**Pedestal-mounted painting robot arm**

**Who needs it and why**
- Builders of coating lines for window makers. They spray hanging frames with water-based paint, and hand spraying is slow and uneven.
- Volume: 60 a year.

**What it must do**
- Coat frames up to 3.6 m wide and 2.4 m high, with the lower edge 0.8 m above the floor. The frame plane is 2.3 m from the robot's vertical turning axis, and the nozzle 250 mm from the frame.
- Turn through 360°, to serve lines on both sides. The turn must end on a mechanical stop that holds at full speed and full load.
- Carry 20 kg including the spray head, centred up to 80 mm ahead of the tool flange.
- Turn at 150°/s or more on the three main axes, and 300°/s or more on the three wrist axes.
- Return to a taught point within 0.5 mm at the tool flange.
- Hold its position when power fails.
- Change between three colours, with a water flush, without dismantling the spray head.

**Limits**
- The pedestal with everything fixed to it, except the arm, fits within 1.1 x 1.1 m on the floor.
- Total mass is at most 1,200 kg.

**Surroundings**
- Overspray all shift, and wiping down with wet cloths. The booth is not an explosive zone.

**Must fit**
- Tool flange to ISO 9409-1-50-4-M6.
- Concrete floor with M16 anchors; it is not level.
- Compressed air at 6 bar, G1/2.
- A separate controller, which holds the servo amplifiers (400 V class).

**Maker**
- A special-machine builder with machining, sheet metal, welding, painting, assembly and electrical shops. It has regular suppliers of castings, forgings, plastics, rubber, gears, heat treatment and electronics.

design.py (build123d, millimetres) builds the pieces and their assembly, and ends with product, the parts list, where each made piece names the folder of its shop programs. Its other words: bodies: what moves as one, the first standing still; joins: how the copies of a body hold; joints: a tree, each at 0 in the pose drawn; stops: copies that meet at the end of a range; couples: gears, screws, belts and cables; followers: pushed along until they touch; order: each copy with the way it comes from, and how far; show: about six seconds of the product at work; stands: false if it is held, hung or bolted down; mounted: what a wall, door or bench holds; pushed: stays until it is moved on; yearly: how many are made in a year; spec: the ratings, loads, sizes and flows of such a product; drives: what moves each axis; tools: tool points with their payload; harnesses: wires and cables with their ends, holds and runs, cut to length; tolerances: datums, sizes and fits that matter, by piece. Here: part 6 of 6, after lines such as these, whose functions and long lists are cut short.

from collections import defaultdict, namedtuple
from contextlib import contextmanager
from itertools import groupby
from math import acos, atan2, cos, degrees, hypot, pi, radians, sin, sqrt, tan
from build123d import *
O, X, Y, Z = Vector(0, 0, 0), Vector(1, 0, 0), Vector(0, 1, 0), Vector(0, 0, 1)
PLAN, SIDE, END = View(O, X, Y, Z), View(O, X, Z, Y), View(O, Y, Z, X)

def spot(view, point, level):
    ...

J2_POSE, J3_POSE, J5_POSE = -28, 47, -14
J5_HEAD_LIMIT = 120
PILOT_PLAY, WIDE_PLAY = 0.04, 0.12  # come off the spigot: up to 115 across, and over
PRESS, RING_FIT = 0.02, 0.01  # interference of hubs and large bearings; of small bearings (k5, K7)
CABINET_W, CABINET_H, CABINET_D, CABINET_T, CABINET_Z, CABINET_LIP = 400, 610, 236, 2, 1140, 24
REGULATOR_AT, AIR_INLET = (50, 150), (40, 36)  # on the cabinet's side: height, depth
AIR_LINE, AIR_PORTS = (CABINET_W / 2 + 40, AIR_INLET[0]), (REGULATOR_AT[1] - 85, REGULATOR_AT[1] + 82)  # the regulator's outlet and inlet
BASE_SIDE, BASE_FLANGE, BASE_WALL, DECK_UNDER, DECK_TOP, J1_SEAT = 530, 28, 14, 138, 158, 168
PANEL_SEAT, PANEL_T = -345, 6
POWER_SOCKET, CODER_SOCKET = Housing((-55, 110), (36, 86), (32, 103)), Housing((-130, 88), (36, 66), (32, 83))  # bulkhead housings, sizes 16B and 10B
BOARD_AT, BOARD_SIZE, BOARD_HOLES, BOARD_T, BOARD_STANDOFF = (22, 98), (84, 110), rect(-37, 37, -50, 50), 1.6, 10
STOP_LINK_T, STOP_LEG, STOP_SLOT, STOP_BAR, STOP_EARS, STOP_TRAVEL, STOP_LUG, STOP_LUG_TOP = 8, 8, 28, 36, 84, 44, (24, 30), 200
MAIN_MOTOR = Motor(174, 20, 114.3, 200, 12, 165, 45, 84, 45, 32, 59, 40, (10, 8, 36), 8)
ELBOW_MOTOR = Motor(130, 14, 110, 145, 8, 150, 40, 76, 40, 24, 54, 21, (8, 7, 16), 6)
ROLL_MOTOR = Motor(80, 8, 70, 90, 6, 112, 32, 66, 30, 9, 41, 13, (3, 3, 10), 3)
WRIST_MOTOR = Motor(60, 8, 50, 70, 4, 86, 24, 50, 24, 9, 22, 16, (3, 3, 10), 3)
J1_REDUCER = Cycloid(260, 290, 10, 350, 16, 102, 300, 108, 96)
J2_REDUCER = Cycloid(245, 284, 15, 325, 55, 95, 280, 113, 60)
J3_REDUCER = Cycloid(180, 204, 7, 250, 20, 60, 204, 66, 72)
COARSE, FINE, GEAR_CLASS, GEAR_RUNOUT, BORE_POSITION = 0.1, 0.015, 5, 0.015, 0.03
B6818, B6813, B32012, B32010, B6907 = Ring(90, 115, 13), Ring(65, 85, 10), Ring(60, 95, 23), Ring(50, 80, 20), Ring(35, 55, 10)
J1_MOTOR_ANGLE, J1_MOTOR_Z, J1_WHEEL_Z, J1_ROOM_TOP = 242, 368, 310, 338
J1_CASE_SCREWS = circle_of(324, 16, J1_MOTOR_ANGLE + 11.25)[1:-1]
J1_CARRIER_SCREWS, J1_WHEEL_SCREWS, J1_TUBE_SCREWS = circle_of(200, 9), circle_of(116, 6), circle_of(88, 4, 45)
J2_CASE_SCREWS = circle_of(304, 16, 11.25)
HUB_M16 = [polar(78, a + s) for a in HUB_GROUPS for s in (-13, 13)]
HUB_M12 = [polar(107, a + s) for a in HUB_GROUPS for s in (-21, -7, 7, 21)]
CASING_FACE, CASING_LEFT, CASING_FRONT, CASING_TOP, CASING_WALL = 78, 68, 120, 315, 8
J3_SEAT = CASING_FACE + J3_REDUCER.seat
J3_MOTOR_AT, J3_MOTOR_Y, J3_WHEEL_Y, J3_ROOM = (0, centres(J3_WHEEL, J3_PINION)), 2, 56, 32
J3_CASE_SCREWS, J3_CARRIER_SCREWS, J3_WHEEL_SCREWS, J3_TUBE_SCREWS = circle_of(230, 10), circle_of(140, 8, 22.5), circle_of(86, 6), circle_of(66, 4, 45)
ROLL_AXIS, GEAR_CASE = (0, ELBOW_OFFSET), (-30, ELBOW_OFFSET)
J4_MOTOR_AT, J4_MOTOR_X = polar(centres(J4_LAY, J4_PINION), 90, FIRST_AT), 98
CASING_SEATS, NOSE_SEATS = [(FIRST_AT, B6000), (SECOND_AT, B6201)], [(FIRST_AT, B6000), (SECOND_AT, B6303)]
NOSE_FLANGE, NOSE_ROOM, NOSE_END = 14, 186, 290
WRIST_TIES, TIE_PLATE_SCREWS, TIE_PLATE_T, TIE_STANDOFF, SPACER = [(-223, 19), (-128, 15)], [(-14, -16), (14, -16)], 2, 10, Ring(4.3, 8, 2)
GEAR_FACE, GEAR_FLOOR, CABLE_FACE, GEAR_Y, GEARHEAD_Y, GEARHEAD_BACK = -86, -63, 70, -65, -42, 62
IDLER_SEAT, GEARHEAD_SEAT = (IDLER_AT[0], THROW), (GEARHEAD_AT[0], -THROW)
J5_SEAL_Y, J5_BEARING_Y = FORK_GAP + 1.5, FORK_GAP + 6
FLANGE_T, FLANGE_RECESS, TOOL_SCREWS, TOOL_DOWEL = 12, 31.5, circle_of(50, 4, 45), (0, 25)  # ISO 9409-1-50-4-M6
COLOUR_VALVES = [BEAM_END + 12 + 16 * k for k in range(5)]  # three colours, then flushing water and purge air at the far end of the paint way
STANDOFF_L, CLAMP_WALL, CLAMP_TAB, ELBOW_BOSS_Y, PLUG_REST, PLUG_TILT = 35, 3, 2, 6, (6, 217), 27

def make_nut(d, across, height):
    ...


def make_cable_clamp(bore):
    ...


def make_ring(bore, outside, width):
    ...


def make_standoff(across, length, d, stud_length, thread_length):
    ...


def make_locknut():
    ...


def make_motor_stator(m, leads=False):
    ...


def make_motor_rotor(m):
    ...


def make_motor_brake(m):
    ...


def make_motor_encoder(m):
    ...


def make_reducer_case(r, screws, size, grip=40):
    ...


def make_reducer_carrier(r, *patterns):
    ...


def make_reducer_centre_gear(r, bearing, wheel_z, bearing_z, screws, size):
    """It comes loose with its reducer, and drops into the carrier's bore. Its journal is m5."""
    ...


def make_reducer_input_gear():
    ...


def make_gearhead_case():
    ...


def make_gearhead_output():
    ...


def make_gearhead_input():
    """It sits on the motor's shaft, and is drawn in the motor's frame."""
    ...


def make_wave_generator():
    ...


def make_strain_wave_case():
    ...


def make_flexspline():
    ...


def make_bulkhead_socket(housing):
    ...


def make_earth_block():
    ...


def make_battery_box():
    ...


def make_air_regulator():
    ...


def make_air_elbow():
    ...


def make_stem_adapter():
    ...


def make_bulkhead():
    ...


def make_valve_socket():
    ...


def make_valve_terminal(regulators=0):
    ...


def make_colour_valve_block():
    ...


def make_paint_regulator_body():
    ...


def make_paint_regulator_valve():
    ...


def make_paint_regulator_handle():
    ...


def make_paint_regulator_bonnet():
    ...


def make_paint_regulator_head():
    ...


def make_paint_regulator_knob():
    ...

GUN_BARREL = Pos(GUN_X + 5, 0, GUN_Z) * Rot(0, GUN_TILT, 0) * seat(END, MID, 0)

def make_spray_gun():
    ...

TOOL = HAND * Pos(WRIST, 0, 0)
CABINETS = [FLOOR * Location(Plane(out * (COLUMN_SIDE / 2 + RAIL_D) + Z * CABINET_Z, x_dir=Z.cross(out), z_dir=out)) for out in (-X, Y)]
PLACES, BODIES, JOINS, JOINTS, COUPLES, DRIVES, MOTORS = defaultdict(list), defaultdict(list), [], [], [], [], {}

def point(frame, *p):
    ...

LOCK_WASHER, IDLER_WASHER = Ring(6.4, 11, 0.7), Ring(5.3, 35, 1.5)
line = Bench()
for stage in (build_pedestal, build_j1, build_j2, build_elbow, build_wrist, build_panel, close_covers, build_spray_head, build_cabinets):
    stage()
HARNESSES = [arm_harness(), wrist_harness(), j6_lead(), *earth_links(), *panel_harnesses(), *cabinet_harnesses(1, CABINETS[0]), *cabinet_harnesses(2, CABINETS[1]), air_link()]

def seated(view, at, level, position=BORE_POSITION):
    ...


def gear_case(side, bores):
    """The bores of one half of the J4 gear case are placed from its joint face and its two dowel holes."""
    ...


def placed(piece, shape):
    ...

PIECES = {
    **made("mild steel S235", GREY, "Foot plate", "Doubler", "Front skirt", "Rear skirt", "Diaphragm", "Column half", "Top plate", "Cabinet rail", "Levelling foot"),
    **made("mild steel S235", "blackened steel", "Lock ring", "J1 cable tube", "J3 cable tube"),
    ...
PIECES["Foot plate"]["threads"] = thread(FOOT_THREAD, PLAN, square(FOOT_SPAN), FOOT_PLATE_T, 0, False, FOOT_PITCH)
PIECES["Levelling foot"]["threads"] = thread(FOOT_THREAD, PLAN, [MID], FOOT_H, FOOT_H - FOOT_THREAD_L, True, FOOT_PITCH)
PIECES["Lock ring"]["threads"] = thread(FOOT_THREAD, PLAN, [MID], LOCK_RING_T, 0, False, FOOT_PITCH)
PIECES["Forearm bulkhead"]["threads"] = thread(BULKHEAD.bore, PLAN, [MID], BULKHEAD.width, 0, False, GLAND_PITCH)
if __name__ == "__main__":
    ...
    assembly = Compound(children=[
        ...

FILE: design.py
        *placed("Clamp standoff", make_standoff(10, STANDOFF_L, 6, 10, 14)),  # Clamp standoff
        *placed("Tie standoff", make_standoff(7, TIE_STANDOFF, 4, 8, 7)),  # Tie standoff
        *placed("Cable clamp 24", make_cable_clamp(24)),  # Cable clamp 24
        *placed("Cable clamp 18", make_cable_clamp(18)),  # Cable clamp 18
        *placed("Cable clamp 12", make_cable_clamp(12)),  # Cable clamp 12
        *placed("Spacer washer", make_ring(*SPACER)),  # Spacer washer
        *placed("J4 locknut", make_locknut()),  # J4 locknut
        *placed("Board standoff", make_standoff(5.5, BOARD_STANDOFF, 3, PANEL_T, 8)),  # Board standoff
        *placed("Main motor stator", make_motor_stator(MAIN_MOTOR)),  # Main motor stator
        *placed("Main motor rotor", make_motor_rotor(MAIN_MOTOR)),  # Main motor rotor
        *placed("Main motor brake", make_motor_brake(MAIN_MOTOR)),  # Main motor brake
        *placed("Main motor encoder", make_motor_encoder(MAIN_MOTOR)),  # Main motor encoder
        *placed("Elbow motor stator", make_motor_stator(ELBOW_MOTOR)),  # Elbow motor stator
        *placed("Elbow motor rotor", make_motor_rotor(ELBOW_MOTOR)),  # Elbow motor rotor
        *placed("Elbow motor brake", make_motor_brake(ELBOW_MOTOR)),  # Elbow motor brake
        *placed("Elbow motor encoder", make_motor_encoder(ELBOW_MOTOR)),  # Elbow motor encoder
        *placed("Roll motor stator", make_motor_stator(ROLL_MOTOR)),  # Roll motor stator
        *placed("Roll motor rotor", make_motor_rotor(ROLL_MOTOR)),  # Roll motor rotor
        *placed("Roll motor brake", make_motor_brake(ROLL_MOTOR)),  # Roll motor brake
        *placed("Roll motor encoder", make_motor_encoder(ROLL_MOTOR)),  # Roll motor encoder
        *placed("Wrist motor stator", make_motor_stator(WRIST_MOTOR)),  # Wrist motor stator

        *placed("Wrist motor rotor", make_motor_rotor(WRIST_MOTOR)),  # Wrist motor rotor
        *placed("Wrist motor brake", make_motor_brake(WRIST_MOTOR)),  # Wrist motor brake
        *placed("Wrist motor encoder", make_motor_encoder(WRIST_MOTOR)),  # Wrist motor encoder
        *placed("Hand motor stator", make_motor_stator(WRIST_MOTOR, leads=True)),  # Hand motor stator
        *placed("Hand motor rotor", make_motor_rotor(WRIST_MOTOR)),  # Hand motor rotor
        *placed("Hand motor brake", make_motor_brake(WRIST_MOTOR)),  # Hand motor brake
        *placed("Hand motor encoder", make_motor_encoder(WRIST_MOTOR)),  # Hand motor encoder
        *placed("J1 reducer case", make_reducer_case(J1_REDUCER, J1_CASE_SCREWS, 12)),  # J1 reducer case
        *placed("J1 reducer carrier", make_reducer_carrier(J1_REDUCER, (J1_CARRIER_SCREWS, 16, 26))),  # J1 reducer carrier
        *placed("J1 reducer centre gear", make_reducer_centre_gear(J1_REDUCER, B6818, J1_WHEEL_Z - J1_SEAT, J1_ROOM_TOP - J1_SEAT, J1_WHEEL_SCREWS, 8)),  # J1 reducer centre gear
        *placed("J2 reducer case", make_reducer_case(J2_REDUCER, J2_CASE_SCREWS, 12)),  # J2 reducer case
        *placed("J2 reducer carrier", make_reducer_carrier(J2_REDUCER, (HUB_M16, 16, 32), (HUB_M12, 12, 22))),  # J2 reducer carrier
        *placed("J2 reducer input gear", make_reducer_input_gear()),  # J2 reducer input gear
        *placed("J3 reducer case", make_reducer_case(J3_REDUCER, J3_CASE_SCREWS, 10)),  # J3 reducer case
        *placed("J3 reducer carrier", make_reducer_carrier(J3_REDUCER, (J3_CARRIER_SCREWS, 12, 24))),  # J3 reducer carrier
        *placed("J3 reducer centre gear", make_reducer_centre_gear(J3_REDUCER, B6813, J3_SEAT - J3_WHEEL_Y, J3_SEAT - J3_ROOM, J3_WHEEL_SCREWS, 6)),  # J3 reducer centre gear
        *placed("J5 gearhead case", make_gearhead_case()),  # J5 gearhead case
        *placed("J5 gearhead output", make_gearhead_output()),  # J5 gearhead output
        *placed("J5 gearhead input", make_gearhead_input()),  # J5 gearhead input
        *placed("J6 reducer case", make_strain_wave_case()),  # J6 reducer case
        *placed("J6 flexspline", make_flexspline()),  # J6 flexspline
        *placed("J6 wave generator", make_wave_generator()),  # J6 wave generator
        *placed("Power socket", make_bulkhead_socket(POWER_SOCKET)),  # Power socket
        *placed("Coder socket", make_bulkhead_socket(CODER_SOCKET)),  # Coder socket
        *placed("Earth block", make_earth_block()),  # Earth block
        *placed("Battery box", make_battery_box()),  # Battery box
        *placed("Air regulator", make_air_regulator()),  # Air regulator
        *placed("Stem adapter", make_stem_adapter()),  # Stem adapter
        *placed("Air elbow", make_air_elbow()),  # Air elbow
        *placed("Air bulkhead", make_bulkhead()),  # Air bulkhead
        *placed("Bulkhead nut", make_nut(16, 19, 4)),  # Bulkhead nut
        *placed("Earth lock washer", make_ring(*LOCK_WASHER)),  # Earth lock washer
        *placed("Valve socket", make_valve_socket()),  # Valve socket
        *placed("Valve terminal", make_valve_terminal()),  # Valve terminal
        *placed("Air valve terminal", make_valve_terminal(2)),  # Air valve terminal
        *placed("Colour valve block", make_colour_valve_block()),  # Colour valve block
        *placed("Paint regulator body", make_paint_regulator_body()),  # Paint regulator body
        *placed("Paint regulator valve", make_paint_regulator_valve()),  # Paint regulator valve
        *placed("Paint regulator handle", make_paint_regulator_handle()),  # Paint regulator handle
        *placed("Paint regulator bonnet", make_paint_regulator_bonnet()),  # Paint regulator bonnet
        *placed("Paint regulator head", make_paint_regulator_head()),  # Paint regulator head
        *placed("Paint regulator knob", make_paint_regulator_knob()),  # Paint regulator knob
        *placed("Spray gun", make_spray_gun()),  # Spray gun
    ])

product = {
    "name": "Pedestal-mounted six-axis painting robot arm",
    "yearly": 60,
    "pieces": PIECES,
    "bodies": dict(BODIES),
    "joins": JOINS,
    "joints": JOINTS,
    "couples": COUPLES,
    "followers": [{"joint": "J1 stop", "between": ["Stop slider-1", "Stop dog-1"], "pushed": True}],
    "stops": [{"joint": "J1 stop", "at": at, "between": ["Stop slider-1", "Stop link-1"]} for at in (-STOP_TRAVEL, STOP_TRAVEL)],
    "drives": sorted(DRIVES, key=lambda drive: drive["joint"]),
    # The spray head takes 6 kg of the payload, 21 of the wrist's 39.2 N m and 0.87 of its 0.88 kg m2.
    "tools": [{"on": "Tool flange-1", "at": point(TOOL, O), "payload_kg": 20, "limits": {"J5": [side * J5_HEAD_LIMIT - J5_POSE for side in (-1, 1)]}}],
    "harnesses": HARNESSES,
    "order": line.steps,
    "show": [{"move": {"J1": -28, "J2": 24, "J3": -36, "J4": 62, "J5": 42, "J6": -62}, "seconds": 1.2},
             {"move": {"J1": 28, "J2": 24, "J3": -36, "J4": -62, "J5": 42, "J6": 62}, "seconds": 1.4},
             {"move": {"J1": 28, "J2": 58, "J3": -32, "J4": 42, "J5": -38, "J6": 240}, "seconds": 1.3},
             {"move": {"J1": -28, "J2": 58, "J3": -32, "J4": -42, "J5": -38, "J6": -220}, "seconds": 1.4},
             {"move": {"J1": 0, "J2": 0, "J3": 0, "J4": 0, "J5": 0, "J6": 0}, "seconds": 1.2}],
    "stands": False,
    "mounted": [f"Levelling foot-{k}" for k in (1, 2, 3, 4)],  # M16 floor anchors pass through the feet
    "spec": {"grams": 977000, "mates": [["Tool flange-1", "PCD 50"], ["Air regulator-1", "G1/2"]],
             "flows": [{"of": "water-based paint", "bar": 4, "bore": 1.5, "in": point(TOOL, COLOUR_VALVES[0], 38, 0), "out": point(TOOL * GUN_BARREL, 0, 0, 126)},
                       {"of": "air", "bar": 6, "bore": 5, "in": point(CABINETS[0], *AIR_LINE, AIR_PORTS[1] - 2), "out": point(CABINETS[0], spot(END, AIR_INLET, CABINET_W / 2 - 18))}]},
    "tolerances": {"Tool flange": {"general": "ISO 2768-mK", "datums": [[29, 0, 0], [FLANGE_RECESS / 2, 0, -3]], "features": [{"at": [*TOOL_DOWEL, -4], "size": "H7", "position": 0.03}]},
                   "Tool adapter": {"general": "ISO 2768-mK", "datums": [[29, 0, 0], [(FLANGE_RECESS - PILOT_PLAY) / 2, 0, -2]], "features": [{"at": [*TOOL_DOWEL, 4], "size": "H8", "position": 0.03}]},
                   "Elbow casing": gear_case(-1, [seated(END, at, CASING_FRONT - size.width / 2) for at, size in CASING_SEATS] + [seated(END, J4_MOTOR_AT, J4_MOTOR_X + 3, 2 * BORE_POSITION)]),
                   "Elbow nose": gear_case(1, [seated(END, at, NOSE_ROOM + size.width / 2) for at, size in [*NOSE_SEATS, (ROLL_AXIS, B32010)]]),
                   "Wrist head": {"general": "ISO 2768-mK", "datums": [[-90, GEAR_FACE, 56], [0, -J5_BEARING_Y - 4, (B6907.outside - PRESS) / 2]],
                                  "features": [seated(SIDE, at, -J5_BEARING_Y - 4, 2 * BORE_POSITION) for at in (IDLER_SEAT, GEARHEAD_SEAT)]}},
}
